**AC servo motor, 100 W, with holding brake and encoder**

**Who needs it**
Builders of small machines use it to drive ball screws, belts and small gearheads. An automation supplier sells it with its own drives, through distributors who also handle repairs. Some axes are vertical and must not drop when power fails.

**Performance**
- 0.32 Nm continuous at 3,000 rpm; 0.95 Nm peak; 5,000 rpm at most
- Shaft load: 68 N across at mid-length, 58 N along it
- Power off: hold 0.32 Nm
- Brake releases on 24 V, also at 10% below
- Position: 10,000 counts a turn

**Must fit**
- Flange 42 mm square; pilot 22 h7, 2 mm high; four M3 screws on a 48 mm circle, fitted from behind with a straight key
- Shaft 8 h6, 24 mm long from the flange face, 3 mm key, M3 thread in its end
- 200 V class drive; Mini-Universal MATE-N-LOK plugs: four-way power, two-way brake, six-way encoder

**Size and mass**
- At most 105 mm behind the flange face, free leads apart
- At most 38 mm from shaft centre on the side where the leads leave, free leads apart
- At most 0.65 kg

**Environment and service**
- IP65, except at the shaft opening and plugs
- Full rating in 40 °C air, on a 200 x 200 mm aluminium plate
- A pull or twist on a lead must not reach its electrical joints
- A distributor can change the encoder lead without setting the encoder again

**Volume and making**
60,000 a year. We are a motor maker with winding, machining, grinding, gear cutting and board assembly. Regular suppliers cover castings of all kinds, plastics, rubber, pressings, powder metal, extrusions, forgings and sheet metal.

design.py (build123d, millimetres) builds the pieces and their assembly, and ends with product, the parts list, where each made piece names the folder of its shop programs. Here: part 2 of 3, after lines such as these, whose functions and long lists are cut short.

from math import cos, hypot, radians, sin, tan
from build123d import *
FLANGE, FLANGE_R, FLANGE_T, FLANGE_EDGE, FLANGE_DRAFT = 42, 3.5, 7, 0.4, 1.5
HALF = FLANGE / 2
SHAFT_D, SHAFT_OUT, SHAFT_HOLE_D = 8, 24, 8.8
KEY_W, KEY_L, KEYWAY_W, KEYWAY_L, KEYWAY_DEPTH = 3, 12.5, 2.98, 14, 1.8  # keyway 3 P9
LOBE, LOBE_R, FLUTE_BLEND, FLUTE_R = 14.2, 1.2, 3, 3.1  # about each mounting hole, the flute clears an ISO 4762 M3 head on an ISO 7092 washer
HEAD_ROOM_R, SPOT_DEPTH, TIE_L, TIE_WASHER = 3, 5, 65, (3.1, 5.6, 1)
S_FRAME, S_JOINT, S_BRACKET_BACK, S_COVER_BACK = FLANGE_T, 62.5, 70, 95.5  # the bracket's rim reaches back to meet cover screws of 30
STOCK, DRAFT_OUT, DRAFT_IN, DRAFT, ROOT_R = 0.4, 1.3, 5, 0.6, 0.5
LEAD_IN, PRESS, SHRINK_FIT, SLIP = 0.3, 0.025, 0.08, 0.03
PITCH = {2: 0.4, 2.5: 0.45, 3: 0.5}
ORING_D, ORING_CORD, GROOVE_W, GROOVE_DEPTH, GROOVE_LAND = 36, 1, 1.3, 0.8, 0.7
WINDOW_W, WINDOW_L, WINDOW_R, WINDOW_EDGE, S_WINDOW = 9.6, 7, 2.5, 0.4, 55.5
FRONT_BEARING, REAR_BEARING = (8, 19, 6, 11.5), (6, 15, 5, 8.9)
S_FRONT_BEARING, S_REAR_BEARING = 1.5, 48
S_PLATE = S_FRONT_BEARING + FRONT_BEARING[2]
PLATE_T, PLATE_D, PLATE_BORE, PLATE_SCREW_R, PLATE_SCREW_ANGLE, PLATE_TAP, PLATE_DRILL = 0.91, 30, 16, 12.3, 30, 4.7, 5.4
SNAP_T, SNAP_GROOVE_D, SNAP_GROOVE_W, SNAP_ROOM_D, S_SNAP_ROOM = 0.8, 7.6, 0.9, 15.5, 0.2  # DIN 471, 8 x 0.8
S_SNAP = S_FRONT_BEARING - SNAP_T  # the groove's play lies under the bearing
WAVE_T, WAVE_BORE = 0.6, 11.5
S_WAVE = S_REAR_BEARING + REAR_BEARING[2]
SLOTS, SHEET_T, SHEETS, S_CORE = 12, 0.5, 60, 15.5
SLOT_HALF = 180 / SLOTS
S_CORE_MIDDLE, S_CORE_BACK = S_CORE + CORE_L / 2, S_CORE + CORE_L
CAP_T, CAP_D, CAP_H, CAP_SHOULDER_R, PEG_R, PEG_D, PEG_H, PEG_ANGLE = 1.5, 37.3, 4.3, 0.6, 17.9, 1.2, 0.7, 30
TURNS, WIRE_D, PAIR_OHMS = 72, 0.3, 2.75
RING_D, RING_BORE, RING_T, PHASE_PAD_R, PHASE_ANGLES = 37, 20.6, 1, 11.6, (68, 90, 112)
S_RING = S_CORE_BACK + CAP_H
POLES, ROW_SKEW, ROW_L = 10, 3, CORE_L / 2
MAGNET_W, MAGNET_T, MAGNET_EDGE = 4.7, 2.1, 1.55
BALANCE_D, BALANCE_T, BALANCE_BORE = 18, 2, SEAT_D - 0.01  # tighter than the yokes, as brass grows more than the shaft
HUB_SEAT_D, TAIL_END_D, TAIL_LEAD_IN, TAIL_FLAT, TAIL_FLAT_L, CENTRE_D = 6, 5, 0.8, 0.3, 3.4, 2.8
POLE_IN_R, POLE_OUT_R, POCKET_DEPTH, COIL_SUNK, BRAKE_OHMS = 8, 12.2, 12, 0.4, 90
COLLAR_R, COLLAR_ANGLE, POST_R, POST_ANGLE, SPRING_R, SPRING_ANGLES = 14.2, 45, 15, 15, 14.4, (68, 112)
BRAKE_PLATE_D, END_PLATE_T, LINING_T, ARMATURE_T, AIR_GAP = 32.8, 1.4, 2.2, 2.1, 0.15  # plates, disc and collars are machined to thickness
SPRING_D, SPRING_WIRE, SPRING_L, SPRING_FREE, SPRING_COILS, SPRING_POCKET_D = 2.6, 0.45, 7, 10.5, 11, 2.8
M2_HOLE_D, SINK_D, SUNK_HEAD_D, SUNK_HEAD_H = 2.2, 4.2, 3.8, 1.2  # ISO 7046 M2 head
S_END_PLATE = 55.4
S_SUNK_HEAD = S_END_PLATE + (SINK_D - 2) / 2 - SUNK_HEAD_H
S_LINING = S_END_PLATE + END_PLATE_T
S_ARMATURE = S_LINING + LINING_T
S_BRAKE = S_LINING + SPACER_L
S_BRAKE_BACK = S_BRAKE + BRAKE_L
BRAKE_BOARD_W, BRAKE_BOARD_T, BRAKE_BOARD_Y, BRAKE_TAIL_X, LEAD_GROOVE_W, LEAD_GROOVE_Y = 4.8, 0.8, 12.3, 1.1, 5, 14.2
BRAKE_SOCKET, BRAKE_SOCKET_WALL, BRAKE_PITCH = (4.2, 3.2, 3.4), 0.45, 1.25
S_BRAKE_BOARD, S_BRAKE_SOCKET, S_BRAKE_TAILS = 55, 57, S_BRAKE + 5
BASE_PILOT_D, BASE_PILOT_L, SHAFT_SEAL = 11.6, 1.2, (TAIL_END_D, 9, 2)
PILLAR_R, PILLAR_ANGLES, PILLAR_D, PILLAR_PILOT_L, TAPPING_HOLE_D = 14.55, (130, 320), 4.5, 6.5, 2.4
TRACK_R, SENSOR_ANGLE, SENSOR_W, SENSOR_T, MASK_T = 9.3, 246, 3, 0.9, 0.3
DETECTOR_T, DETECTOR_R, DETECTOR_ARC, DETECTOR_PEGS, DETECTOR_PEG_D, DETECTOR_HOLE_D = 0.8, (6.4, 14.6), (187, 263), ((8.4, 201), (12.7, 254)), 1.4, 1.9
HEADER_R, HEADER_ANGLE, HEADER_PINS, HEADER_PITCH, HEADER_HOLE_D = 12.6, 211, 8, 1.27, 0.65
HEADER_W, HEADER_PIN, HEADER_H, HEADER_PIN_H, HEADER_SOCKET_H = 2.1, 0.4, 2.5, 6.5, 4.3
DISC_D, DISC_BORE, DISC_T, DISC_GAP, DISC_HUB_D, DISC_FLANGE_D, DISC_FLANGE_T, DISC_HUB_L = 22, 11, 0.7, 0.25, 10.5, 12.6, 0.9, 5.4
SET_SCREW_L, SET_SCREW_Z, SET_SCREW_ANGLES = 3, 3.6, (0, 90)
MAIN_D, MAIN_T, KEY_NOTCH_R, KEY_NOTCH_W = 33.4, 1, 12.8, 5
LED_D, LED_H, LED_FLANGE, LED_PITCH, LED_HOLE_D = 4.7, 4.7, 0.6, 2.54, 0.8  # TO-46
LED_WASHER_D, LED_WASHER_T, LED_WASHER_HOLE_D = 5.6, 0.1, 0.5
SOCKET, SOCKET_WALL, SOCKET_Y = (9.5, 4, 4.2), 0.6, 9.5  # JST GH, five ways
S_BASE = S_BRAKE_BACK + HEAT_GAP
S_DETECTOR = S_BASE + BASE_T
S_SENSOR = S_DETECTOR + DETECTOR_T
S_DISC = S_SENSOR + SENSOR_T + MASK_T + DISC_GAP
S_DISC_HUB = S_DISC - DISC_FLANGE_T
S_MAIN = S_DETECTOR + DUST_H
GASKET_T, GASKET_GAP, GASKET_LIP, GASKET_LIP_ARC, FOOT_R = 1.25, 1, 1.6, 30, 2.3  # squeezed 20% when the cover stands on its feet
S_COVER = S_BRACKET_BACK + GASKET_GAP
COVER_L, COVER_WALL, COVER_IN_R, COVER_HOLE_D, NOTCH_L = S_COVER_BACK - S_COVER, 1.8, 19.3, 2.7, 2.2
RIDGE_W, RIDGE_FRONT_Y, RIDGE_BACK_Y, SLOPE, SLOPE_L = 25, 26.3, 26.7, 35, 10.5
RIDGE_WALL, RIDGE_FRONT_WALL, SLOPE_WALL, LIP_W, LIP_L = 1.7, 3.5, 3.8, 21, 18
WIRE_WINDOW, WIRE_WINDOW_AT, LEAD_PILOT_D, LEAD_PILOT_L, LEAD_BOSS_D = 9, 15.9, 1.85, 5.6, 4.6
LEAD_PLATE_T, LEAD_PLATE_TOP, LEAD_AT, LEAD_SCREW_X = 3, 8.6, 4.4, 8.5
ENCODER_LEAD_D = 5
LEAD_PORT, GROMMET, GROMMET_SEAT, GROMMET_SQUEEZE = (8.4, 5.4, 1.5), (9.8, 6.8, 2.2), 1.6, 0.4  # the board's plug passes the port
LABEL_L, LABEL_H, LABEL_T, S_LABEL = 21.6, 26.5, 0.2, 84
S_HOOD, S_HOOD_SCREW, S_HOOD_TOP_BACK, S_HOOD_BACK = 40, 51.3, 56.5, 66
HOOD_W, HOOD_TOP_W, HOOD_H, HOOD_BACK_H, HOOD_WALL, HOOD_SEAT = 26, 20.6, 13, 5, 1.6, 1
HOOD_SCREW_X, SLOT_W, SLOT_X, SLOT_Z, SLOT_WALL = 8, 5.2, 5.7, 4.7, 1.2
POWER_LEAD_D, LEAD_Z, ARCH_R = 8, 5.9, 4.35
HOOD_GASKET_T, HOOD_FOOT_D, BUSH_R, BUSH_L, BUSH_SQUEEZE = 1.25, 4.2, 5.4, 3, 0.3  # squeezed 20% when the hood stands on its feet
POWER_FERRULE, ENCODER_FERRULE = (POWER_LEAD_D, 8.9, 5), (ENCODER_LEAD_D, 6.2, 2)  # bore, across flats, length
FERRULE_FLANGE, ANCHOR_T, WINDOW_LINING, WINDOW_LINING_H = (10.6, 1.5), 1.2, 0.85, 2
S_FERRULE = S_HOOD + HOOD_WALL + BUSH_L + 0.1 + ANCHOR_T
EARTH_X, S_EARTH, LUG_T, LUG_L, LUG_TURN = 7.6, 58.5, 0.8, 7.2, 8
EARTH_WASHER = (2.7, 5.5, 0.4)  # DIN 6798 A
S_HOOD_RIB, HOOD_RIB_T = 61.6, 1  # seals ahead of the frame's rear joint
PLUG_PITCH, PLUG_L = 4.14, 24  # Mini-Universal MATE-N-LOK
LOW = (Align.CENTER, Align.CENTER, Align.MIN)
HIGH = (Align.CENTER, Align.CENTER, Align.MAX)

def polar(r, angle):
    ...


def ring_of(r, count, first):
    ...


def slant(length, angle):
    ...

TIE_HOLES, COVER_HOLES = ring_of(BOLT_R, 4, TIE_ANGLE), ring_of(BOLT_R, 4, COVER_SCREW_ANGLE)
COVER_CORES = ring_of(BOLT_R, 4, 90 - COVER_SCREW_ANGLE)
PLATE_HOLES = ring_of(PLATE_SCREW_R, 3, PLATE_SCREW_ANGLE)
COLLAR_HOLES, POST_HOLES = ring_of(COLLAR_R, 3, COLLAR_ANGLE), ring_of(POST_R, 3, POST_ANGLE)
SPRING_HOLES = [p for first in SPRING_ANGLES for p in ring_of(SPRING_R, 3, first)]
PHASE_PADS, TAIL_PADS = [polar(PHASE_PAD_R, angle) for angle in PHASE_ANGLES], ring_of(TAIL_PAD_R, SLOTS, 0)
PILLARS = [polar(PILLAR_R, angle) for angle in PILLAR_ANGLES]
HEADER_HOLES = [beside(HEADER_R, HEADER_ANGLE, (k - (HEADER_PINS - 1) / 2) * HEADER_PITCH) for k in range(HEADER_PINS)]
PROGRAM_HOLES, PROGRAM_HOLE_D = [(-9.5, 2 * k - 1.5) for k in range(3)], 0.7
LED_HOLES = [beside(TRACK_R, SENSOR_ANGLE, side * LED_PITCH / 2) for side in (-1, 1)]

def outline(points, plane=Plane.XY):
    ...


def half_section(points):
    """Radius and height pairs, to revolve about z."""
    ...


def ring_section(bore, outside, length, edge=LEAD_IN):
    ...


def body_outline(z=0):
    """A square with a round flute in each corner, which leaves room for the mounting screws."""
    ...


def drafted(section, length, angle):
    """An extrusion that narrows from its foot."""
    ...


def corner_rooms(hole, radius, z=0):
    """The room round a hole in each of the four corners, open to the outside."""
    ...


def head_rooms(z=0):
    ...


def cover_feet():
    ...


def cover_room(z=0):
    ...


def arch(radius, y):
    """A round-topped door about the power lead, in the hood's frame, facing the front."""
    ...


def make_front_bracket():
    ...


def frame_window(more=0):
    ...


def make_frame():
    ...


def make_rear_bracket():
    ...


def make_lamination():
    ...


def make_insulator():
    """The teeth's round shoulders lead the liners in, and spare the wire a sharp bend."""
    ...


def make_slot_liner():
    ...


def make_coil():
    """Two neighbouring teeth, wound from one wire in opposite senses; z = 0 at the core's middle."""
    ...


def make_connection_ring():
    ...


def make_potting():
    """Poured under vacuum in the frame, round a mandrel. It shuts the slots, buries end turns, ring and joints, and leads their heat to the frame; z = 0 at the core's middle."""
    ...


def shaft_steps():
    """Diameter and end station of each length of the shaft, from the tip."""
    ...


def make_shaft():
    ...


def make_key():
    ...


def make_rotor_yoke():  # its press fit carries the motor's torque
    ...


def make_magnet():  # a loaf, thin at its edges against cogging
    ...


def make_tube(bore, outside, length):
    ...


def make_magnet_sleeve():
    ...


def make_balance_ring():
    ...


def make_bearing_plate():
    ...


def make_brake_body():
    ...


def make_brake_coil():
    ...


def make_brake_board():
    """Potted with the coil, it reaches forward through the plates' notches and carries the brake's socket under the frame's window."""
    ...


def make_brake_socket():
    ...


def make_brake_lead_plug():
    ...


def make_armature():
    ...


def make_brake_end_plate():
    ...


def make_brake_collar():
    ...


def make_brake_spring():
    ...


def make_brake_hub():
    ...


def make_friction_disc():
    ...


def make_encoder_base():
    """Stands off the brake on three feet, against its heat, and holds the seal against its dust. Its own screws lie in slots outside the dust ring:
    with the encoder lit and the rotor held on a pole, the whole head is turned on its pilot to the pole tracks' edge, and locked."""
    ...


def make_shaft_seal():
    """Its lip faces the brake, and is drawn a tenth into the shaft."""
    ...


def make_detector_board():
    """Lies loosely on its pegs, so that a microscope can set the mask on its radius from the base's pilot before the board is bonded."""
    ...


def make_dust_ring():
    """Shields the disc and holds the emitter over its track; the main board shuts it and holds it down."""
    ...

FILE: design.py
def make_main_board():
    with BuildPart() as board:
        with BuildSketch():
            Circle(MAIN_D / 2)
            with PolarLocations(KEY_NOTCH_R, 3, COLLAR_ANGLE):  # a key reaches the base's screws
                RectangleRounded(8, KEY_NOTCH_W, 1, align=(Align.MIN, Align.CENTER), mode=Mode.SUBTRACT)
        extrude(amount=MAIN_T)
        for holes, d in ((PILLARS, TAPPING_HOLE_D), (HEADER_HOLES, HEADER_HOLE_D), (LED_HOLES, LED_HOLE_D), (PROGRAM_HOLES, PROGRAM_HOLE_D)):
            with Locations(*holes):
                Hole(d / 2)
    return board.part


def disc_hub_outside():
    r, R = DISC_HUB_D / 2, DISC_FLANGE_D / 2
    return [(R, 0), (R, DISC_FLANGE_T), (r, DISC_FLANGE_T), (r, DISC_HUB_L - LEAD_IN), (r - LEAD_IN, DISC_HUB_L)]


def make_disc_hub():
    """The disc is centred by its tracks to 0.005 with the hub locked on a mandrel; soft adhesive fills the gap round the seat, and takes up the hub's growth when hot.
    On the motor the hub is set down on a shim over the mask, and one of its two set screws finds the shaft's flat."""
    bore = TAIL_END_D / 2
    with BuildPart() as hub:
        revolve(half_section([*disc_hub_outside(), (bore, DISC_HUB_L), (bore, LEAD_IN), (bore + LEAD_IN, 0)]))
        with Locations(*[Pos(0, 0, SET_SCREW_Z) * Rot(0, 0, angle) * Rot(0, 90, 0) for angle in SET_SCREW_ANGLES]):
            Cylinder(2 / 2, DISC_HUB_D, align=LOW, mode=Mode.SUBTRACT)
    return hub.part


def make_header():
    with BuildPart() as header:
        Box(HEADER_W, HEADER_PINS * HEADER_PITCH, HEADER_H, align=LOW)
        with Locations((0, 0, -DETECTOR_T - 0.4)), GridLocations(0, HEADER_PITCH, 1, HEADER_PINS):
            Box(HEADER_PIN, HEADER_PIN, DETECTOR_T + 0.4 + HEADER_PIN_H, align=LOW)
    return header.part


def make_header_socket():
    with BuildPart() as socket:
        Box(HEADER_W, HEADER_PINS * HEADER_PITCH + 0.3, HEADER_SOCKET_H, align=HIGH)
        with GridLocations(0, HEADER_PITCH, 1, HEADER_PINS):
            Box(HEADER_PIN, HEADER_PIN, MAIN_T + 0.8, align=LOW)
            with Locations((0, 0, -HEADER_SOCKET_H)):
                Box(HEADER_PIN, HEADER_PIN, HEADER_SOCKET_H - 0.6, align=LOW, mode=Mode.SUBTRACT)
    return socket.part


def make_block(x, y, z):
    with BuildPart() as block:
        Box(x, y, z, align=LOW)
    return block.part


def make_emitter():
    """Its beam spreads 2 degrees, which moves a line's shadow on the mask by a tenth of the pitch."""
    lens = 0.8
    with BuildPart() as led:
        Cylinder(LED_D / 2 + 0.35, LED_FLANGE, align=LOW)
        Cylinder(LED_D / 2, LED_H - lens, align=LOW)
        with BuildSketch(Plane.XZ):
            with BuildLine():
                Polyline((0, LED_H), (0, LED_H - lens), (LED_D / 2 - 0.2, LED_H - lens))
                TangentArc((0, LED_H), (LED_D / 2 - 0.2, LED_H - lens), tangent=(1, 0))
            make_face()
        revolve()
        with GridLocations(LED_PITCH, 0, 2, 1):
            Cylinder(0.22, MAIN_T + 0.8, align=HIGH)
    return led.part


def make_emitter_washer():
    """Keeps the emitter's metal can off the board's lands and tracks."""
    with BuildPart() as washer:
        Cylinder(LED_WASHER_D / 2, LED_WASHER_T, align=LOW)
        with GridLocations(LED_PITCH, 0, 2, 1):
            Hole(LED_WASHER_HOLE_D / 2)
    return washer.part


def make_board_socket():
    w, depth, h = SOCKET
    with BuildPart() as socket:
        Box(w, depth, h, align=LOW)
        with Locations((0, 0.5, SOCKET_WALL)):
            Box(w - 2, depth - 1, h - 2 * SOCKET_WALL, align=LOW, mode=Mode.SUBTRACT)
        with Locations((0, 0.3, h / 2)):  # window for the plug's latch
            Box(3, 1.5, h, align=LOW, mode=Mode.SUBTRACT)
    return socket.part


def make_board_plug():
    w, depth, h = SOCKET
    top = h - SOCKET_WALL - 0.05
    with BuildPart() as plug:
        with Locations((0, 1.5, SOCKET_WALL)):
            Box(w - 2.1, depth + 1, top - SOCKET_WALL, align=LOW)
        extrude(outline([(-0.3, top), (1, top), (1, top + 0.45), (0.7, top + 0.45)], Plane.YZ), amount=1.3, both=True)
    return plug.part


# ---------------------------------------------------------------- cover, lead plate and hood

SLOPE_PLANE = Plane((0, RIDGE_FRONT_Y, 0), (-1, 0, 0), (0, cos(radians(SLOPE)), -sin(radians(SLOPE))))  # y runs up the ridge's slope
LEAD_SCREWS = [(side * LEAD_SCREW_X, LEAD_AT) for side in (-1, 1)]


def cover_top(rise=0):
    """The cover's drafted top face; its y runs toward the mouth."""
    return Plane((0, HALF, 0), (1, 0, 0), (0, cos(radians(DRAFT)), sin(radians(DRAFT)))).offset(rise)


def wire_window(height):
    with BuildPart() as window:
        with BuildSketch(cover_top(-COVER_WALL - 1.2)):
            with Locations((0, -WIRE_WINDOW_AT)):
                RectangleRounded(WIRE_WINDOW, WIRE_WINDOW, 1.5)
        extrude(amount=height, taper=-1)
    return window.part


def make_encoder_cover():
    r = COVER_HOLE_D / 2
    wide = r + slant(COVER_L / 2, DRAFT)
    with BuildPart() as cover:
        add(drafted(body_outline(), COVER_L, DRAFT))
        chamfer(cover.faces().sort_by(Axis.Z)[-1].edges(), 0.25)
        add(drafted(cover_room(), COVER_L - COVER_WALL, DRAFT), mode=Mode.SUBTRACT)
        extrude(head_rooms(), amount=NOTCH_L, taper=DRAFT, mode=Mode.SUBTRACT)
        extrude(cover_feet(), amount=-GASKET_GAP)
        with Locations(*COVER_HOLES):
            Cylinder(wide, GASKET_GAP, align=HIGH, mode=Mode.SUBTRACT)
        with Locations(*COVER_HOLES, *COVER_CORES):  # four screw holes; four more core out the bosses behind the tie bolts
            Cone(wide, r, COVER_L / 2, align=LOW, mode=Mode.SUBTRACT)
            with Locations((0, 0, COVER_L / 2)):
                Cone(r, wide, COVER_L / 2, align=LOW, mode=Mode.SUBTRACT)
        with BuildSketch(cover_top(-0.2)):  # the lip that locates the ridge, and the wires' window
            with Locations((0, -RIDGE_FRONT_WALL - 0.05 - LIP_L / 2)):
                RectangleRounded(LIP_W, LIP_L, 1.6)
                RectangleRounded(LIP_W - 2, LIP_L - 2, 0.6, mode=Mode.SUBTRACT)
        extrude(amount=1)
        add(wire_window(5), mode=Mode.SUBTRACT)
    return cover.part


def from_slope(y, z):
    """A point of the cover's side view, seen in the slope's frame."""
    point = SLOPE_PLANE.to_local_coords(Vector(0, y, z))
    return (point.Y, point.Z)


def ridge_corners():
    """Front foot, foot of the slope, crest, back edge, back foot."""
    back = COVER_L - 0.25
    return [from_slope(HALF, 0), (0, 0), (SLOPE_L, 0), from_slope(RIDGE_BACK_Y, back), from_slope(HALF - slant(back, DRAFT), back)]


def ridge_room():
    """The hollow under the ridge, which draws square to the slope."""
    _, _, *top, _ = ridge_corners()
    more = RIDGE_FRONT_WALL - RIDGE_WALL  # the front wall bridges the notch of a tie bolt's head
    front = [from_slope(y, more) for y in (LOBE, RIDGE_FRONT_Y + slant(more, SLOPE))]
    back = from_slope(HALF, COVER_L - RIDGE_WALL - 0.4)[0]
    with BuildPart() as room:
        with BuildSketch(Plane.XY.offset(-2 * RIDGE_W)):
            with Locations((0, back + 0.4)):
                RectangleRounded(RIDGE_W - 2 * RIDGE_WALL + 0.6, 2 * RIDGE_W, 0.8, align=(Align.CENTER, Align.MAX))
        extrude(amount=2 * RIDGE_W - SLOPE_WALL, taper=DRAFT)
        side = offset(outline([*front, *top, from_slope(LOBE, 2 * COVER_L)], Plane.YZ), -RIDGE_WALL, kind=Kind.INTERSECTION, mode=Mode.PRIVATE)
        extrude(side, amount=HALF, both=True, mode=Mode.INTERSECT)
        with BuildSketch(Plane.XY.offset(-SLOPE_WALL)):  # bosses keep the screw holes blind
            with Locations((0, LEAD_AT)), GridLocations(2 * LEAD_SCREW_X + 4, 0, 2, 1):
                SlotCenterToCenter(4, LEAD_BOSS_D)
        extrude(amount=SLOPE_WALL - LEAD_PILOT_L - 1, taper=1, mode=Mode.SUBTRACT)
    return room.part


def make_cover_ridge():
    """Moulded apart and welded to the cover, as its hollow can't be drawn with the cover's core."""
    corners = ridge_corners()
    low = corners[-1][1]
    with BuildPart() as ridge:
        with BuildSketch(Plane.YZ) as side:
            Polygon(*corners, align=None)
            fillet(side.vertices().sort_by(Axis.X)[-1], 0.8)
        extrude(amount=HALF, both=True)
        with BuildSketch(Plane.XY.offset(low)):
            Rectangle(RIDGE_W, 2 * FLANGE)
        extrude(amount=1 - low, taper=DRAFT, mode=Mode.INTERSECT)
        add(ridge_room(), mode=Mode.SUBTRACT)
        for size, depth in ((GROMMET, GROMMET_SEAT), (LEAD_PORT, SLOPE_WALL + 0.1)):  # grommet seat, port and pilot holes
            with BuildSketch():
                with Locations((0, LEAD_AT)):
                    RectangleRounded(*size)
            extrude(amount=-depth, mode=Mode.SUBTRACT)
        with Locations(*LEAD_SCREWS):
            Hole(LEAD_PILOT_D / 2, LEAD_PILOT_L)
    return ridge.part


def make_cover_gasket():
    with BuildPart() as gasket:
        extrude(offset(body_outline(), -0.2, mode=Mode.PRIVATE), amount=GASKET_T)
        extrude(cover_room(), amount=GASKET_T, mode=Mode.SUBTRACT)
        extrude(head_rooms(), amount=GASKET_T, mode=Mode.SUBTRACT)
        extrude(corner_rooms(COVER_HOLES[0], FOOT_R + 0.15), amount=GASKET_T, mode=Mode.SUBTRACT)
        # four lips keep the narrow band in the cover's mouth
        r, R, top = COVER_IN_R - 0.9, COVER_IN_R - 0.05, GASKET_T + GASKET_LIP
        lip = half_section([(r, 0), (R + 0.3, 0), (R + 0.3, GASKET_T), (R, GASKET_T), (R - 0.15, top), (r + 0.15, top)])
        for turn in range(0, 360, 90):
            revolve(Rot(0, 0, turn - GASKET_LIP_ARC / 2) * lip, revolution_arc=GASKET_LIP_ARC)
    return gasket.part


def make_lead_plate():
    with BuildPart() as plate:
        with BuildSketch():
            RectangleRounded(RIDGE_W - 0.4, SLOPE_L, 0.6, align=(Align.CENTER, Align.MIN))
        extrude(amount=LEAD_PLATE_T, taper=2)
        extrude(outline([(SLOPE_L, 0.5), (SLOPE_L, LEAD_PLATE_T), (LEAD_PLATE_TOP, LEAD_PLATE_T), (SLOPE_L - 0.1, 0.5)], Plane.YZ), amount=HALF, both=True, mode=Mode.SUBTRACT)
        with BuildSketch():  # the lead's ferrule bears on the floor of this pocket
            with Locations((0, LEAD_AT)):
                RegularPolygon(ENCODER_FERRULE[1] / 2 + 0.05, 6, major_radius=False)
        extrude(amount=ENCODER_FERRULE[2], mode=Mode.SUBTRACT)
        with Locations((0, LEAD_AT)):
            Hole(ENCODER_LEAD_D / 2 + 0.1)
        with Locations(*LEAD_SCREWS):
            Hole(TAPPING_HOLE_D / 2)
    return plate.part


def make_lead_grommet():  # plate and ferrule squeeze it into its seat and onto the lead
    with BuildPart() as grommet:
        with BuildSketch():
            RectangleRounded(*GROMMET)
        extrude(amount=GROMMET_SEAT + GROMMET_SQUEEZE)
        Hole(ENCODER_LEAD_D / 2)
    return grommet.part


def make_label():
    with BuildPart() as label:
        with BuildSketch():
            RectangleRounded(LABEL_L, LABEL_H, 0.5)
        extrude(amount=LABEL_T)
    return label.part


HOOD_FRONT, HOOD_BACK = S_HOOD - S_HOOD_SCREW, S_HOOD_BACK - S_HOOD_SCREW  # the hood stands on the frame, z up, y = 0 at its screws
HOOD_SCREWS = [(side * HOOD_SCREW_X, 0) for side in (-1, 1)]


def hood_body(wall=0):
    """The hood's outside or, with a wall, the room in it."""
    front, back, top = HOOD_FRONT + wall, HOOD_BACK - wall, HOOD_H - wall
    foot, crown = HOOD_W / 2 - 1.03 * wall, HOOD_TOP_W / 2 - 0.8 * wall
    with BuildPart() as body:
        extrude(outline([(front, HOOD_SEAT), (back, HOOD_SEAT), (back - 0.15, HOOD_BACK_H - wall / 2), (S_HOOD_TOP_BACK - S_HOOD_SCREW - wall / 3, top), (front + 0.4, top)], Plane.YZ), amount=HALF, both=True)
        extrude(outline([(-foot, HOOD_SEAT), (foot, HOOD_SEAT), (crown, top), (-crown, top)], Plane.XZ), amount=HALF, both=True, mode=Mode.INTERSECT)
        fillet([e for e in body.edges() if e.center().Z > HOOD_SEAT + 0.1], 0.5 if wall else 0.8)
    return body.part


def screw_slots(z, more=0):
    with BuildSketch(Plane.XY.offset(z)) as sketch:
        with PolarLocations(SLOT_X + 6, 2):
            RectangleRounded(12 + 2 * more, SLOT_W + 2 * more, 0.8 + more)
    return sketch.sketch


def make_hood():
    with BuildPart() as room:
        add(hood_body(HOOD_WALL))
        extrude(screw_slots(HOOD_SEAT, SLOT_WALL - 0.1), amount=HOOD_H, taper=-1, mode=Mode.SUBTRACT)
        with BuildSketch(Plane.XY.offset(HOOD_SEAT)):  # collar round the gasket's bush, whose back wall anchors the lead's ferrule, and sealing rib
            with Locations((0, HOOD_FRONT)):
                RectangleRounded(2 * (BUSH_R + SLOT_WALL), 2 * (S_FERRULE - S_HOOD - slant(HOOD_H, DRAFT)), 0.5)
            with Locations((0, S_HOOD_RIB - S_HOOD_SCREW)):
                Rectangle(HOOD_W, HOOD_RIB_T, align=(Align.CENTER, Align.MIN))
        extrude(amount=HOOD_H, taper=-DRAFT, mode=Mode.SUBTRACT)
    with BuildPart() as hood:
        add(hood_body())
        add(room.part, mode=Mode.SUBTRACT)
        extrude(screw_slots(SLOT_Z), amount=HOOD_H, taper=-1, mode=Mode.SUBTRACT)
        extrude(arch(ARCH_R, HOOD_FRONT - 1), amount=-HOOD_WALL - 2, mode=Mode.SUBTRACT)
        extrude(arch(BUSH_R - BUSH_SQUEEZE, HOOD_FRONT + HOOD_WALL), amount=-BUSH_L - 0.05, mode=Mode.SUBTRACT)
        extrude(arch(POWER_LEAD_D / 2 + 0.1, HOOD_FRONT + HOOD_WALL), amount=S_HOOD + HOOD_WALL - S_FERRULE - 0.1, mode=Mode.SUBTRACT)
        with Locations(*HOOD_SCREWS):  # the feet pass through the gasket
            Cylinder(HOOD_FOOT_D / 2, HOOD_SEAT, align=LOW)
            Hole(M2_HOLE_D / 2)
    return hood.part


def make_hood_gasket():
    with BuildPart() as gasket:
        with BuildSketch():
            with Locations((0, (HOOD_FRONT + HOOD_BACK) / 2 - 0.2)):
                RectangleRounded(HOOD_W + 0.2, HOOD_BACK - HOOD_FRONT + 0.4, 0.9)
        extrude(amount=HOOD_GASKET_T)
        with BuildSketch():  # window
            with Locations((0, HOOD_FRONT + HOOD_WALL + BUSH_L + 0.1)):
                RectangleRounded(HOOD_W - 3.6, S_HOOD_RIB - S_HOOD - HOOD_WALL - BUSH_L - 0.2, 1, align=(Align.CENTER, Align.MIN))
            add(screw_slots(0, SLOT_WALL - 0.1), mode=Mode.SUBTRACT)
        extrude(amount=HOOD_GASKET_T, mode=Mode.SUBTRACT)
        # a collar lines the frame's window, and hangs on a bridge between the screws
        at_window = Pos(0, S_WINDOW - S_HOOD_SCREW)
        with Locations((0, SLOT_W / 2 + SLOT_WALL - 0.1)):
            Box(2 * SLOT_X, SLOT_W / 2 + SLOT_WALL, HOOD_SEAT, align=(Align.CENTER, Align.MAX, Align.MIN))
        extrude(at_window * frame_window(), amount=-WINDOW_LINING_H)
        extrude(at_window * frame_window(-WINDOW_LINING), amount=WINDOW_LINING_H, both=True, mode=Mode.SUBTRACT)
        extrude(arch(BUSH_R, HOOD_FRONT + HOOD_WALL + 0.05), amount=-BUSH_L)
        with Locations((0, HOOD_FRONT + HOOD_WALL + 0.05, 0)):  # the saddle that fills the arch under the lead
            Box(2 * ARCH_R, 1.1, LEAD_Z - 1.7, align=(Align.CENTER, Align.MAX, Align.MIN))
        with Locations(Pos(0, 0, LEAD_Z) * Rot(90, 0, 0)):
            Hole(POWER_LEAD_D / 2)
        with Locations(*HOOD_SCREWS):
            Hole(HOOD_FOOT_D / 2 + 0.1)
    return gasket.part


# ---------------------------------------------------------------- standard parts

def cross_recess(width, depth):
    with BuildPart() as recess:
        for turn in (0, 90):
            extrude(Rot(0, 0, turn) * outline([(-width / 2, 0), (-width / 6, -depth), (width / 6, -depth), (width / 2, 0)], Plane.XZ), amount=width / 9, both=True)
    return recess.part


def shank(d, length):
    return [(0, -length), (0.38 * d, -length), (d / 2, 0.12 * d - length)]


def make_pan_screw(d, length, head_d, head_h, point=0):
    with BuildPart() as screw:
        tip = [(0, -length), (0.2, -length), (d / 2, point - length)] if point else shank(d, length)
        revolve(half_section([*tip, (d / 2, 0), (head_d / 2, 0), (head_d / 2, head_h), (0, head_h)]))
        fillet(screw.faces().sort_by(Axis.Z)[-1].edges(), 0.55 * head_h)
        with Locations((0, 0, head_h)):
            add(cross_recess(0.55 * head_d, 0.7 * head_h), mode=Mode.SUBTRACT)
    return screw.part


def make_cap_screw(d, length, head_d, key):
    with BuildPart() as screw:
        revolve(half_section([*shank(d, length), (d / 2, 0), (head_d / 2, 0), (head_d / 2, 0.9 * d), (head_d / 2 - 0.08 * d, d), (0, d)]))
        with BuildSketch(Plane.XY.offset(d)):
            RegularPolygon(key / 2, 6, major_radius=False)
        extrude(amount=-0.55 * d, mode=Mode.SUBTRACT)
    return screw.part


def make_set_screw(d, length, key):
    with BuildPart() as screw:
        revolve(half_section([*shank(d, length), (d / 2, 0), (0, 0)]))
        with BuildSketch():
            RegularPolygon(key / 2, 6, major_radius=False)
        extrude(amount=-0.6 * d, mode=Mode.SUBTRACT)
    return screw.part


def make_countersunk_screw(d, length, head_d, head_h):
    with BuildPart() as screw:
        revolve(half_section([*shank(d, length), (d / 2, -head_h), (head_d / 2, (head_d - d) / 2 - head_h), (head_d / 2, 0), (0, 0)]))
        add(cross_recess(0.5 * head_d, 0.9), mode=Mode.SUBTRACT)
    return screw.part


def make_inner_ring(bore, outside, width, ring_d):
    with BuildPart() as ring:
        revolve(ring_section(bore, ring_d, width))
    return ring.part


def make_outer_ring(bore, outside, width, ring_d):
    """With the balls and both seals."""
    r, R, land = ring_d / 2 + 0.05, outside / 2, outside / 2 - 0.1 * (outside - bore) - 0.5
    with BuildPart() as ring:
        revolve(half_section([(r, 0.2), (land, 0.2), (land, 0), (R - LEAD_IN, 0), (R, LEAD_IN), (R, width - LEAD_IN), (R - LEAD_IN, width), (land, width), (land, width - 0.2), (r, width - 0.2)]))
    return ring.part


def make_snap_ring():
    with BuildPart() as ring:
        with BuildSketch():
            with Locations((0, -0.3)):
                Circle(SNAP_GROOVE_D / 2 + 1.2)
            with Locations((0, SNAP_GROOVE_D / 2 + 0.9)), GridLocations(3, 0, 2, 1):
                Circle(1.3)
            Circle(SNAP_GROOVE_D / 2, mode=Mode.SUBTRACT)
            Rectangle(0.8, SHAFT_D, align=(Align.CENTER, Align.MIN), mode=Mode.SUBTRACT)
            with Locations((0, SNAP_GROOVE_D / 2 + 1.1)), GridLocations(3.2, 0, 2, 1):
                Circle(0.5, mode=Mode.SUBTRACT)
        extrude(amount=SNAP_T)
    return ring.part


def make_o_ring():
    with BuildPart() as ring:
        Torus((ORING_D + ORING_CORD) / 2, ORING_CORD / 2)
    return ring.part


def make_ferrule(bore, across_flats, length, flange=None):
    """Crimped to a hexagon, which can't turn in its seat."""
    with BuildPart() as ferrule:
        with BuildSketch():
            RegularPolygon(across_flats / 2, 6, major_radius=False)
        extrude(amount=length)
        if flange:
            Cylinder(flange[0] / 2, flange[1], align=LOW)
        Hole(bore / 2)
    return ferrule.part


def make_earth_lug():
    with BuildPart() as lug:
        with BuildSketch():
            Circle(2.6)
            Rectangle(4, 2.4, align=(Align.MIN, Align.CENTER))
        extrude(amount=LUG_T)
        Hole(COVER_HOLE_D / 2)
        with BuildSketch(Plane.YZ.offset(3.2)):
            with Locations((0, 1.3)):
                Circle(1.28)
        extrude(amount=LUG_L - 3.2)
    return lug.part


def plug_ways(columns, rows):
    return [((i - (columns - 1) / 2) * PLUG_PITCH, (k + 0.5) * PLUG_PITCH + 0.75) for k in range(rows) for i in range(columns)]


def make_plug(columns, rows):
    """Lies on z = 0, wires in at y = 0; square silos, one of them keyed, and a latch on top."""
    height = rows * PLUG_PITCH + 1.5
    with BuildPart() as plug:
        Box(columns * PLUG_PITCH + 1.5, PLUG_L - 9, height, align=(Align.CENTER, Align.MIN, Align.MIN))
        with BuildSketch(Plane.XZ.offset(9 - PLUG_L)):
            for k, way in enumerate(plug_ways(columns, rows)):
                with Locations(way):
                    RectangleRounded(3.6, 3.6, 0.3 if k else 1.4)
                    Circle(1.1, mode=Mode.SUBTRACT)
        extrude(amount=-9)
        extrude(outline([(10, height), (13, height), (13, height + 1.4), (19, height + 1.4), (19, height + 0.5), (21.5, height + 1.8), (21.5, height + 2.4), (5, height + 2.8), (5, height + 1.8), (10, height + 1.4)], Plane.YZ), amount=1.7, both=True)
    return plug.part


# ---------------------------------------------------------------- assembly

MOTOR = Plane((0, 0, HALF), (-1, 0, 0), (0, 1, 0)).location
HOOD = Pos(0, S_HOOD_SCREW, FLANGE)
FLIP = Rot(180, 0, 0)


def at(station, x=0, y=0, turn=0):
    return MOTOR * Pos(x, y, station) * Rot(0, 0, turn)


if __name__ == "__main__":
    on_slope = at(S_COVER) * SLOPE_PLANE.location
    at_sensor = lambda station: at(station, *polar(TRACK_R, SENSOR_ANGLE), SENSOR_ANGLE)
    at_earth = Pos(-EARTH_X, S_EARTH, FLANGE + EARTH_WASHER[2])
    at_label = at(S_COVER, -HALF) * Rot(0, DRAFT, 0) * Pos(0, 0, S_LABEL - S_COVER) * Rot(0, -90, 0)
    on_brake_board = Pos(0, S_BRAKE_SOCKET, HALF + BRAKE_BOARD_Y + BRAKE_BOARD_T)
    # the plugs lie behind the motor
    at_power_plug, at_brake_plug, at_encoder_plug = [Pos(x, y) * Rot(0, 0, -90) for x, y in ((-25, 118), (-28, 126.5), (-22, 105.5))]
    lamination, liner, coil, insulator = make_lamination(), make_slot_liner(), make_coil(), make_insulator()
    yoke, magnet, balance_ring, o_ring = make_rotor_yoke(), make_magnet(), make_balance_ring(), make_o_ring()
    collar, spring, tie_washer = make_brake_collar(), make_brake_spring(), make_tube(*TIE_WASHER)
    tie_bolt, brake_screw, plate_screw = make_cap_screw(3, TIE_L, 5.5, 2.5), make_pan_screw(2, 20, 4, 1.6), make_pan_screw(2, 5, 4, 1.6)
    end_plate_screw, encoder_screw, cover_screw = make_countersunk_screw(2, 10, SUNK_HEAD_D, SUNK_HEAD_H), make_cap_screw(2, 8, 3.8, 1.5), make_pan_screw(2.5, 30, 5, 2.1)
    lead_screw, hood_screw, set_screw = make_pan_screw(2.2, 8, 4.2, 1.8, 1.76), make_pan_screw(2, 8, 4, 1.6), make_set_screw(2, SET_SCREW_L, 0.9)
    board_screw = make_pan_screw(2.2, 6.5, 4.2, 1.8, 1.76)
    rows = [(S_CORE + k * ROW_L, k * ROW_SKEW) for k in range(2)]
    groove = GROOVE_LAND + GROOVE_W / 2

    assembly = Compound(children=[
        at(0) * make_front_bracket(),  # Front bracket-1
        at(S_FRAME) * make_frame(),  # Frame-1
        at(S_JOINT) * make_rear_bracket(),  # Rear bracket-1
        *[at(s) * o_ring for s in (S_FRAME + groove, S_JOINT - groove)],  # Spigot O-ring
        *[at(S_BRACKET_BACK - SPOT_DEPTH, *p) * tie_washer for p in TIE_HOLES],  # Tie bolt washer
        *[at(S_BRACKET_BACK - SPOT_DEPTH + TIE_WASHER[2], *p) * tie_bolt for p in TIE_HOLES],  # Tie bolt
        *[at(S_CORE + k * SHEET_T) * lamination for k in range(SHEETS)],  # Lamination
        *[place * insulator for place in (at(S_CORE) * FLIP, at(S_CORE_BACK))],  # Insulator
        *[at(S_CORE - CAP_T, turn=k * 2 * SLOT_HALF) * liner for k in range(SLOTS)],  # Slot liner
        *[at(S_CORE_MIDDLE, turn=k * 2 * SLOT_HALF) * coil for k in range(0, SLOTS, 2)],  # Stator coil
        at(S_RING) * make_connection_ring(),  # Connection ring-1
        at(S_CORE_MIDDLE) * make_potting(),  # Stator potting-1
        at(0) * make_shaft(),  # Shaft-1
        Pos(0, KEYWAY_L - SHAFT_OUT - 0.7 - KEY_L / 2, HALF + SHAFT_D / 2 - KEYWAY_DEPTH) * make_key(),  # Key-1
        *[at(s, turn=skew) * yoke for s, skew in rows],  # Rotor yoke
        *[at(s, turn=skew + k * 360 / POLES) * magnet for s, skew in rows for k in range(POLES)],  # Magnet
        at(S_CORE) * make_magnet_sleeve(),  # Magnet sleeve-1
        *[at(s) * balance_ring for s in (S_CORE - BALANCE_T, S_CORE_BACK)],  # Balance ring

        at(S_FRONT_BEARING) * make_inner_ring(*FRONT_BEARING),  # Front bearing inner ring-1
        at(S_FRONT_BEARING) * make_outer_ring(*FRONT_BEARING),  # Front bearing outer ring-1
        at(S_SNAP) * make_snap_ring(),  # Snap ring-1
        at(S_PLATE) * make_bearing_plate(),  # Bearing plate-1
        *[at(S_PLATE + PLATE_T, *p) * plate_screw for p in PLATE_HOLES],  # Bearing plate screw
        at(S_REAR_BEARING) * make_inner_ring(*REAR_BEARING),  # Rear bearing inner ring-1
        at(S_REAR_BEARING) * make_outer_ring(*REAR_BEARING),  # Rear bearing outer ring-1
        at(S_WAVE) * make_tube(WAVE_BORE, REAR_BEARING[1] - 0.4, WAVE_T),  # Wave washer-1
        at(S_END_PLATE) * make_brake_hub(),  # Brake hub-1
        at(S_END_PLATE) * make_brake_end_plate(),  # Brake end plate-1
        at(S_LINING) * make_friction_disc(),  # Friction disc-1
        at(S_ARMATURE) * make_armature(),  # Armature-1
        at(S_BRAKE) * make_brake_body(),  # Brake body-1
        at(S_BRAKE + COIL_SUNK) * make_brake_coil(),  # Brake coil-1
        Pos(0, S_BRAKE_BOARD, HALF + BRAKE_BOARD_Y) * make_brake_board(),  # Brake board-1
        on_brake_board * make_brake_socket(),  # Brake socket-1
        on_brake_board * make_brake_lead_plug(),  # Brake lead plug-1
        *[at(S_BRAKE - AIR_GAP, *p) * spring for p in SPRING_HOLES],  # Brake spring
        *[at(S_LINING, *p) * collar for p in COLLAR_HOLES],  # Brake collar
        *[at(S_SUNK_HEAD, *p) * FLIP * end_plate_screw for p in COLLAR_HOLES],  # End plate screw
        *[at(S_BRAKE_BACK, *p) * brake_screw for p in POST_HOLES],  # Brake screw
        at(S_BASE) * make_encoder_base(),  # Encoder base-1
        at(S_BRAKE_BACK - BASE_PILOT_L + 0.4) * make_shaft_seal(),  # Shaft seal-1
        *[at(S_DETECTOR, *p) * encoder_screw for p in COLLAR_HOLES],  # Encoder screw
        at(S_DETECTOR) * make_detector_board(),  # Detector board-1
        at_sensor(S_SENSOR) * make_block(SENSOR_W, SENSOR_W, SENSOR_T),  # Photodetector-1
        at_sensor(S_SENSOR + SENSOR_T) * make_block(SENSOR_W, SENSOR_W, MASK_T),  # Fixed mask-1
        at(S_SENSOR, *polar(HEADER_R, HEADER_ANGLE), HEADER_ANGLE) * make_header(),  # Board header-1
        at(S_MAIN, *polar(HEADER_R, HEADER_ANGLE), HEADER_ANGLE) * make_header_socket(),  # Header socket-1
        at(S_DISC_HUB) * make_disc_hub(),  # Disc hub-1
        at(S_DISC) * make_tube(DISC_BORE, DISC_D, DISC_T),  # Code disc-1
        *[at(S_DISC_HUB + SET_SCREW_Z, turn=angle) * Rot(0, 90, 0) * Pos(0, 0, r + SET_SCREW_L) * set_screw for angle, r in zip(SET_SCREW_ANGLES, (shaft_steps()[-1][0] / 2, TAIL_END_D / 2 - TAIL_FLAT))],  # Hub set screw
        at(S_DETECTOR) * make_dust_ring(),  # Dust ring-1
        at(S_MAIN) * make_main_board(),  # Main board-1
        at_sensor(S_MAIN) * Rot(0, 0, 90) * FLIP * make_emitter_washer(),  # Emitter washer-1
        at_sensor(S_MAIN - LED_WASHER_T) * Rot(0, 0, 90) * FLIP * make_emitter(),  # Emitter-1
        at(S_MAIN + MAIN_T, 0, SOCKET_Y) * make_board_socket(),  # Board socket-1
        at(S_MAIN + MAIN_T, 0, SOCKET_Y) * make_board_plug(),  # Board plug-1
        *[at(S_MAIN + MAIN_T, *p) * board_screw for p in PILLARS],  # Board screw
        at(S_BRACKET_BACK) * make_cover_gasket(),  # Cover gasket-1
        at(S_COVER) * make_encoder_cover(),  # Encoder cover-1
        on_slope * make_cover_ridge(),  # Cover ridge-1
        *[at(S_COVER_BACK, *p) * cover_screw for p in COVER_HOLES],  # Cover screw
        on_slope * Pos(0, LEAD_AT, -GROMMET_SEAT) * make_lead_grommet(),  # Lead grommet-1
        on_slope * Pos(0, LEAD_AT) * make_ferrule(*ENCODER_FERRULE),  # Encoder lead ferrule-1
        on_slope * make_lead_plate(),  # Lead plate-1
        *[on_slope * Pos(*p, LEAD_PLATE_T) * lead_screw for p in LEAD_SCREWS],  # Lead plate screw
        at_label * make_label(),  # Rating label-1
        at_earth * FLIP * make_tube(*EARTH_WASHER),  # Earth washer-1
        at_earth * Rot(0, 0, LUG_TURN) * make_earth_lug(),  # Earth lug-1
        at_earth * Pos(0, 0, LUG_T) * make_pan_screw(2.5, 4, 5, 2.1),  # Earth screw-1
        HOOD * make_hood_gasket(),  # Hood gasket-1
        at(S_FERRULE, 0, HALF + LEAD_Z, 90) * make_ferrule(*POWER_FERRULE, FERRULE_FLANGE),  # Power lead ferrule-1
        HOOD * make_hood(),  # Hood-1
        *[HOOD * Pos(*p, SLOT_Z) * hood_screw for p in HOOD_SCREWS],  # Hood screw
        at_power_plug * make_plug(2, 2),  # Power plug-1
        at_brake_plug * make_plug(1, 2),  # Brake plug-1
        at_encoder_plug * make_plug(3, 2),  # Encoder plug-1
    ])

    def copies(name, count, first=1):
        return [f"{name}-{k}" for k in range(first, first + count)]

    def made(folder, material, finish):
        return {"folder": folder, "material": material, "finish": finish}

    def bought(name, material, finish, grams, **more):
        return {"bought": name, "material": material, "finish": finish, "grams": grams, **more}

    def point(x, y, station):
        """A place in the motor's own frame, as the product has it."""
        return [-x, station, HALF + y]

    def seen(place, *xyz):
        return list((place * Pos(*xyz)).position)

    def cable(d, finish, *stops):
        return {"d": d, "finish": finish, "through": [["stator", list(p), list(Vector(*way).normalized())] for p, way in stops]}

    def step(names, way=None, travel=20):
        return {"put": names if isinstance(names, list) else [names], **({"from": way, "travel": travel} if way else {})}

    def group(name, *steps):
        return {"group": name, "steps": list(steps)}

    FRONT, REAR, UP, DOWN, LEFT, RIGHT = [0, -1, 0], [0, 1, 0], [0, 0, 1], [0, 0, -1], [-1, 0, 0], [1, 0, 0]
    OFF_SLOPE = [0, -sin(radians(SLOPE)), cos(radians(SLOPE))]
    sheets, coils, liners, magnets = copies("Lamination", SHEETS), copies("Stator coil", SLOTS // 2), copies("Slot liner", SLOTS), copies("Magnet", 2 * POLES)
    springs, collars, set_screws = copies("Brake spring", len(SPRING_HOLES)), copies("Brake collar", 3), copies("Hub set screw", 2)
    front_bearing, rear_bearing = [[f"{end} bearing {ring} ring-1" for ring in ("inner", "outer")] for end in ("Front", "Rear")]

    # Supply, all from the separate drive, which also holds the fuses, the overload trip, the stop circuit and the brake's relay:
    #   U, V, W   200 V class, 1.0 A rated, 3.3 A peak: power plug, red, white and black wires, connection ring, six pairs of coils in star
    #   earth     power plug, green-yellow wire, lug on a serrated washer, with its own screw in the frame
    #   24 V      0.27 A: brake plug, two yellow wires, keyed plug under the hood, brake board, brake coil; without it the springs hold the shaft
    #   5 V       0.1 A: encoder plug, five-core lead (5 V, 0 V, serial pair, shield), main board with its thermistor, emitter, header, detector board
    # Both leads are filled cables with an extruded jacket, 300 V and 105 C. A ferrule crimped on each grips jacket and cores, and bears on the hood or the lead plate, which take a pull or twist
    lead_y, top, behind_socket, ALONG_FLOOR = HALF + LEAD_Z, FLANGE + LEAD_Z, S_COVER_BACK - COVER_WALL - 0.42, [*polar(1, 10), 0]
    power_lead = [(point(0, lead_y, S_FERRULE + POWER_FERRULE[2]), FRONT), (point(0, lead_y, S_HOOD + 0.5), FRONT), ([-7, 33.6, top - 0.9], [-1, -0.05, -0.12]), ([-18.2, 38.3, top - 4.2], [-1, 0.9, -0.9]),
                  ([-29, 52, 31], [-0.7, 0.9, -1]), ([-52, 72, 9], [-1, 0.7, -0.5]), ([-68, 99, POWER_LEAD_D / 2], REAR), ([-48, 120, POWER_LEAD_D / 2], ALONG_FLOOR)]
    encoder_lead = [(seen(on_slope, 0, LEAD_AT, -6.2), OFF_SLOPE), (seen(on_slope, 0, LEAD_AT, LEAD_PLATE_T), OFF_SLOPE), ([-7, 69, 55.4], [-1, -0.1, 0]), ([-18, 70.5, 49.5], [-1, 0.2, -0.8]),
                    ([-36, 78, 30], [-0.8, 0.4, -1]), ([-51, 92, 8], [-0.1, 1, -0.7]), ([-37, 104.5, ENCODER_LEAD_D / 2], ALONG_FLOOR)]

    def core(d, colour, inside, lead, x, y, plug, way):
        """One wire from its terminal, through its lead at (x, y) from the middle, to its way in a plug."""
        across, stops = Vector(*LEFT), []
        for place, heading in lead:
            along = Vector(*heading).normalized()
            across = (across - along * across.dot(along)).normalized()
            stops.append((Vector(*place) + across * x + across.cross(along) * y, heading))
        return cable(d, colour, *inside, *stops, (seen(plug, way[0], 0, way[1]), RIGHT))

    def phase_wire(x, y):
        bend = S_RING + RING_T + 3.7
        return [(point(x, y, S_RING + RING_T), REAR), (point(0.8 * x, y + 3.8, bend), UP), (point(0.65 * x, lead_y - 5.2, bend), UP)]

    def brake_wire(x):
        return [(seen(on_brake_board, x, 0, BRAKE_SOCKET[2] + 1), UP), (point(-x, lead_y - 3.4, S_BRAKE_SOCKET), UP)]

    def encoder_wire(k):
        """A loop behind the main board lets the cover come off far enough to reach the plug."""
        window = S_COVER + WIRE_WINDOW_AT
        return [(point(1.25 * k, SOCKET_Y + SOCKET[1], S_MAIN + MAIN_T + SOCKET[2] / 2), UP), (point(4.1 + 0.4 * k, 16.7 - 0.4 * k, behind_socket - 1.8), LEFT), (point(8.4 - 0.55 * k, SOCKET_Y + 2, behind_socket - 1.4), DOWN),
                (point(10 - 0.85 * k, -4, behind_socket - 1), DOWN), (point(5, 0.85 * k - 9, behind_socket - 0.5), RIGHT), (point(0.85 * k, -4, behind_socket), UP), (point(0.85 * k, SOCKET_Y + 2, behind_socket), UP),
                (point(k, COVER_IN_R - 0.4, window + 3.2), [0, -0.3, 1]), (point(k, HALF + 1.7, window - 0.8), FRONT), (point(k, HALF + 1.4, window - 4.4), FRONT)]

    earth_wire = [(seen(at_earth * Rot(0, 0, LUG_TURN), LUG_L, 0, 1.3), [*polar(1, LUG_TURN), 0]), (point(-3.6, HALF + 4.6, S_EARTH - 2), [0, -1, 0.55])]
    *phase_ways, earth_way = plug_ways(2, 2)
    cables = [
        *[core(1.2, colour, phase_wire(*pad), power_lead, 0.4 * pad[0], -1.4, at_power_plug, way) for pad, way, colour in zip(PHASE_PADS, phase_ways, ("red plastic", "white plastic", "black plastic"))],
        core(1.2, "#8fb822 plastic", earth_wire, power_lead, -2.2, 0.6, at_power_plug, earth_way),
        *[core(0.9, "yellow plastic", brake_wire(x), power_lead, -x, 1.2, at_brake_plug, way) for x, way in zip((-BRAKE_PITCH / 2, BRAKE_PITCH / 2), plug_ways(1, 2))],
        *[core(0.8, colour, encoder_wire(k), encoder_lead, 0.6 * k, 0.8 * (k % 2) - 0.3, at_encoder_plug, way)
          for k, way, colour in zip(range(2, -3, -1), plug_ways(3, 2), ("red plastic", "black plastic", "light blue plastic", "purple plastic", "grey plastic"))],  # the socket's ways 1 to 5: 5 V, 0 V, serial pair, shield
        cable(POWER_LEAD_D, "black rubber", *power_lead),
        cable(ENCODER_LEAD_D, "black rubber", *encoder_lead),
    ]

    BLACK = "#20282a plastic"
    product = {
        "name": "AC servo motor, 42 mm, 0.32 Nm, with brake and encoder",
        "yearly": 60000,
        "pieces": {
            "Front bracket": made("front_bracket", "aluminium A380", "aluminium"),
            "Frame": made("frame", "aluminium 6063-T6", "grey anodised aluminium"),
            "Rear bracket": made("rear_bracket", "aluminium A380", "aluminium"),
            "Lamination": made("lamination", "electrical steel M400-50A", "steel"),
            "Insulator": made("insulator", "PBT-GF30 V0", "white plastic"),
            "Connection ring": made("connection_ring", "FR4", "green plastic"),
            "Shaft": made("shaft", "steel C45", "steel"),
            "Rotor yoke": made("rotor_yoke", "sintered steel", "steel"),
            "Magnet sleeve": made("magnet_sleeve", "stainless steel 304", "stainless steel"),
            "Balance ring": made("balance_ring", "brass C360", "brass"),
            "Bearing plate": made("bearing_plate", "steel DC01", "zinc steel"),
            "Brake hub": made("brake_hub", "sintered steel", "steel"),
            "Brake end plate": made("brake_end_plate", "steel DC01", "steel"),
            "Friction disc": made("friction_disc", "bakelite", "brown plastic"),
            "Armature": made("armature", "steel DC01", "steel"),
            "Brake body": made("brake_body", "sintered steel", "steel"),
            "Brake spring": made("brake_spring", "spring steel", "steel"),
            "Brake collar": made("brake_collar", "free-cutting steel 11SMnPb30", "steel"),
            "Brake board": made("brake_board", "FR4", "green plastic"),
            "Encoder base": made("encoder_base", "PPS-GF40", "dark grey plastic"),
            "Detector board": made("detector_board", "FR4", "green plastic"),  # fed by its header, which plugs into the main board's socket
            "Disc hub": made("disc_hub", "aluminium 6061-T6", "aluminium"),
            "Dust ring": made("dust_ring", "PPS-GF40", "black plastic"),
            "Main board": made("main_board", "FR4", "green plastic"),
            "Cover gasket": made("cover_gasket", "rubber NBR", "black rubber"),
            "Encoder cover": made("encoder_cover", "PBT-GF30 V0", BLACK),
            "Cover ridge": made("cover_ridge", "PBT-GF30 V0", BLACK),
            "Lead grommet": made("lead_grommet", "rubber NBR", "black rubber"),
            "Lead plate": made("lead_plate", "PBT-GF30 V0", BLACK),
            "Rating label": made("rating_label", "PET", "#a3b8cc plastic"),
            "Hood gasket": made("hood_gasket", "rubber NBR", "#d2d4c8 plastic"),
            "Hood": made("hood", "PBT-GF30 V0", BLACK),
            "Slot liner": made("slot_liner", "PET", "#e8dcb0 plastic"),
            "Stator coil": bought(f"enamelled copper winding wire {WIRE_D} mm, grade 2, class F, 2 x {TURNS} turns, {PAIR_OHMS} ohm", "copper", "copper", 7.1),  # the wire is bought, and the maker winds it
            "Stator potting": bought("filled epoxy potting resin, class F, 0.8 W/mK, 20 kV/mm", "epoxy", "#3a2a22 plastic", 11),
            "Magnet": bought(f"NdFeB N48SH loaf magnet 15 x {MAGNET_W} x {MAGNET_T}, nickel plated", "NdFeB", "nickel", 1),
            "Key": bought("parallel key DIN 6885 A 3 x 3 x 12.5", "steel", "steel", 0.8),
            "Snap ring": bought("circlip DIN 471 8 x 0.8", "spring steel", "blackened steel", 0.2, flexible=True),
            "Wave washer": bought("wave washer 11.5 x 14.6 for a 696 bearing, 25 N at 0.6 mm", "spring steel", "blackened steel", 0.1, flexible=True),
            "Brake coil": bought("self-bonding enamelled copper winding wire 0.15 mm, 1450 turns, 24 V 6.4 W", "copper", "copper", 15),  # the wire is bought, and the maker winds it
            "Brake socket": bought("keyed top-entry socket, two ways, 1.25 pitch, 1 A, 125 C", "PA6", "white plastic", 0.05),
            "Brake lead plug": bought("keyed crimp plug, two ways, 1.25 pitch, 1 A, 125 C", "PA6", "white plastic", 0.05),
            "Shaft seal": bought("radial shaft seal 5 x 9 x 2, FKM, without spring", "rubber FKM", "brown rubber", 0.2),
            "Photodetector": bought("six-channel photodiode array with fourfold interpolation, 5 V, 125 C, clear DFN-8", "epoxy", "black plastic", 0.03),
            "Fixed mask": bought("chrome-on-glass encoder reticle 3 x 3", "glass", "clear", 0.01),
            "Code disc": bought("chrome-on-glass code disc 22 x 11, 625 lines, index and three tracks for ten poles", "glass", "clear", 0.5),  # 2500 pulses a turn from the detector
            "Emitter": bought("collimated infrared LED for encoders, 850 nm, TO-46 can with lens, 4.3 mm beam, 20 mA, 125 C", "steel", "nickel", 0.25),
            "Emitter washer": bought("polyimide insulating washer for a TO-46 can, 0.1 thick", "polyimide", "#c87820 plastic", 0.004),
            "Board header": bought("pin header 1 x 8, 1.27 pitch", "PA6", "black plastic", 0.15),
            "Header socket": bought("socket strip 1 x 8, 1.27 pitch, 4.3 high", "PA6", "black plastic", 0.2),
            "Board socket": bought("JST GH socket SM05B-GHS-TB", "PA6", "white plastic", 0.2),
            "Board plug": bought("JST GH plug GHR-05V-S", "PA6", "white plastic", 0.1),
            "Earth lug": bought("crimp ring terminal M2.5, 0.5 mm2", "copper", "tin", 0.3),
            "Earth washer": bought("serrated lock washer DIN 6798 A 2.7", "spring steel", "zinc steel", 0.05),
            "Power lead ferrule": bought("flanged strain relief ferrule, crimped on an 8 mm cable", "brass", "nickel", 1),
            "Encoder lead ferrule": bought("strain relief ferrule, crimped on a 5 mm cable", "brass", "nickel", 0.2),
            "Power plug": bought("Mini-Universal MATE-N-LOK plug 172167-1, four ways, 600 V 9 A", "PA6", "white plastic", 2.5),
            "Brake plug": bought("Mini-Universal MATE-N-LOK plug 172165-1, two ways", "PA6", "white plastic", 1.4),
            "Encoder plug": bought("Mini-Universal MATE-N-LOK plug 172168-1, six ways", "PA6", "white plastic", 3.2),
            **{name[:-2]: {"bought": "BEARING 698"} for name in front_bearing},
            **{name[:-2]: {"bought": "BEARING 696"} for name in rear_bearing},
            "Spigot O-ring": {"bought": f"ORING {ORING_D}x{ORING_CORD}"},
            "Tie bolt": {"bought": f"ISO4762 M3x{TIE_L}", "finish": "blackened steel"},
            "Tie bolt washer": bought("spring lock washer DIN 7980 M3", "spring steel", "blackened steel", 0.1),
            "Bearing plate screw": {"bought": "ISO7045 M2x5"},
            "End plate screw": bought("countersunk cross-recess screw ISO 7046 M2 x 10", "steel", "zinc steel", 0.25, threads=[{"male": True, "d": 2, "pitch": PITCH[2], "from": [0, 0, -1.2], "to": [0, 0, -10]}]),
            "Brake screw": {"bought": "ISO7045 M2x20"},
            "Hub set screw": {"bought": f"ISO4026 M2x{SET_SCREW_L}"},
            "Encoder screw": {"bought": "ISO4762 M2x8", "finish": "stainless steel"},
            "Board screw": {"bought": "TAPPING 2.2x6.5"},
            "Cover screw": {"bought": "ISO7045 M2.5x30", "finish": "blackened steel"},
            "Lead plate screw": {"bought": "TAPPING 2.2x8", "finish": "blackened steel"},
            "Earth screw": {"bought": "ISO7045 M2.5x4"},
            "Hood screw": {"bought": "ISO7045 M2x8", "finish": "blackened steel"},
        },
        "bodies": {
            "stator": ["Front bracket-1"],
            "rotor": ["Shaft-1", "Key-1", *copies("Rotor yoke", 2), *magnets, "Magnet sleeve-1", *copies("Balance ring", 2), front_bearing[0], rear_bearing[0], "Snap ring-1",
                      "Brake hub-1", "Friction disc-1", "Disc hub-1", "Code disc-1", *set_screws],  # the friction disc also floats along its hub
            "armature": ["Armature-1"],
        },
        "joins": [
            *[[a, b, "weld"] for a, b in zip(sheets, sheets[1:])],  # laser seams along the outer notches
            *[[sheet, "Frame-1", "press"] for sheet in sheets],  # shrunk in
            ["Insulator-1", sheets[0], "glue"], ["Insulator-2", sheets[-1], "glue"],
            *[[name, "Insulator-1", "glue"] for name in liners],
            *[[name, "Stator potting-1", "glue"] for name in (*coils, *copies("Insulator", 2), "Connection ring-1", "Frame-1")],  # the resin bonds all of these
            *[[name, "Connection ring-1", "solder"] for name in coils],
            *[[name, "Shaft-1", "press"] for name in (*copies("Rotor yoke", 2), *copies("Balance ring", 2), front_bearing[0], rear_bearing[0], "Key-1")],  # the key is gripped on its flanks alone
            *[[name, f"Rotor yoke-{k // POLES + 1}", "glue"] for k, name in enumerate(magnets)],
            *[["Magnet sleeve-1", name, "glue"] for name in magnets],
            ["Snap ring-1", "Shaft-1", "snap"], ["Brake hub-1", "Shaft-1", "glue"],  # the flat drives the hub, and retaining compound takes up its play
            ["Brake coil-1", "Brake body-1", "glue"], ["Brake board-1", "Brake body-1", "glue"],  # potted in epoxy
            ["Brake coil-1", "Brake board-1", "solder"], ["Brake socket-1", "Brake board-1", "solder"], ["Brake lead plug-1", "Brake socket-1", "snap"], ["Shaft seal-1", "Encoder base-1", "press"],
            ["Detector board-1", "Encoder base-1", "glue"], ["Photodetector-1", "Detector board-1", "solder"], ["Fixed mask-1", "Photodetector-1", "glue"],
            ["Board header-1", "Detector board-1", "solder"], ["Header socket-1", "Main board-1", "solder"], ["Emitter-1", "Main board-1", "solder"], ["Board socket-1", "Main board-1", "solder"],
            ["Board plug-1", "Board socket-1", "snap"], ["Code disc-1", "Disc hub-1", "glue"], ["Rating label-1", "Encoder cover-1", "glue"],
            *[[screw, tapped, "glue"] for name, count, tapped in (("Bearing plate screw", 3, "Front bracket-1"), ("End plate screw", 3, "Brake body-1"), ("Brake screw", 3, "Rear bracket-1"), ("Hub set screw", 2, "Disc hub-1"),
                                                                  ("Encoder screw", 3, "Brake body-1"), ("Cover screw", 4, "Rear bracket-1"), ("Hood screw", 2, "Frame-1")) for screw in copies(name, count)],
            ["Cover ridge-1", "Encoder cover-1", "weld"],  # ultrasonic, all round; drawn as welded, without its energy director
        ],
        "joints": [
            {"name": "brake", "type": "slide", "on": "stator", "moves": "armature", "at": point(0, 0, S_ARMATURE), "axis": REAR, "range": [0, AIR_GAP]},  # 80 N of springs hold 0.70 Nm; the coil pulls it off
            {"name": "shaft", "type": "hinge", "on": "stator", "moves": "rotor", "at": point(0, 0, S_PLATE), "axis": FRONT, "after": {"brake": AIR_GAP}},
        ],
        "stops": [{"joint": "brake", "at": 0, "between": ["Armature-1", "Friction disc-1"]}, {"joint": "brake", "at": AIR_GAP, "between": ["Armature-1", "Brake body-1"]}],
        "springs": [{"copy": name, "from": ["stator", point(*p, S_BRAKE - AIR_GAP + SPRING_L)], "to": ["armature", point(*p, S_BRAKE - AIR_GAP)]} for name, p in zip(springs, SPRING_HOLES)],
        "drives": [
            {"joint": "shaft", "by": ["Lamination-15", "Magnet-1"], "rated": 0.32, "peak": 0.95, "speed": 30000, "brake": True},
        ],
        "tools": [{"on": "Shaft-1", "at": point(0, 0, -SHAFT_OUT / 2), "payload_kg": 6.9}],
        "cables": cables,
        "order": [  # seals, lead plate and ferrules are threaded on their leads beforehand, and go on here without them
            group("wound stator", step(sheets[0]), *[step(sheet, REAR, 5) for sheet in sheets[1:]], step("Insulator-1", FRONT), step("Insulator-2", REAR), step(liners, REAR, 40),
                  {"put": coils, "in_place": "wound"}, step("Connection ring-1", REAR)),
            # the finished lead's phase wires go in through the window, and are soldered through the frame's open end before the resin is poured
            group("framed stator", step("Frame-1"), step("@wound stator", REAR, 60), {"put": ["Stator potting-1"], "in_place": "poured"}),
            # both yokes are pressed on, clocked from the keyway, before any magnet is laid
            group("rotor", step("Shaft-1"), step("Balance ring-1", REAR, 80), step("Rotor yoke-1", REAR, 75), step("Rotor yoke-2", REAR, 60),
                  *[step(name, [-x, 0, y], 10) for name, (x, y) in zip(magnets, [way for _, skew in rows for way in ring_of(1, POLES, skew)])],
                  step("Magnet sleeve-1", REAR, 75), step("Balance ring-2", REAR, 45), step(rear_bearing, REAR, 45), step("Bearing plate-1", FRONT, 40), step(front_bearing, FRONT, 40), step("Snap ring-1", FRONT, 30)),
            group("rear end", step("Rear bracket-1"), step("Spigot O-ring-2", FRONT), step("Wave washer-1", FRONT)),
            *[group(f"tie bolt {k}", step(f"Tie bolt-{k}"), step(f"Tie bolt washer-{k}", FRONT, 70)) for k in range(1, 5)],
            group("brake board", step("Brake board-1"), step("Brake socket-1", UP)),
            group("brake coil", step("Brake coil-1"), step("@brake board", UP)),
            # a mandrel centres and clocks the friction disc while the end plate is screwed down, so that it finds its hub
            group("brake", step("Brake body-1"), step("@brake coil", FRONT), step(springs, FRONT), step(collars, FRONT), step("Armature-1", FRONT), step("Friction disc-1", FRONT),
                  step("Brake end plate-1", FRONT), step(copies("End plate screw", 3), FRONT)),
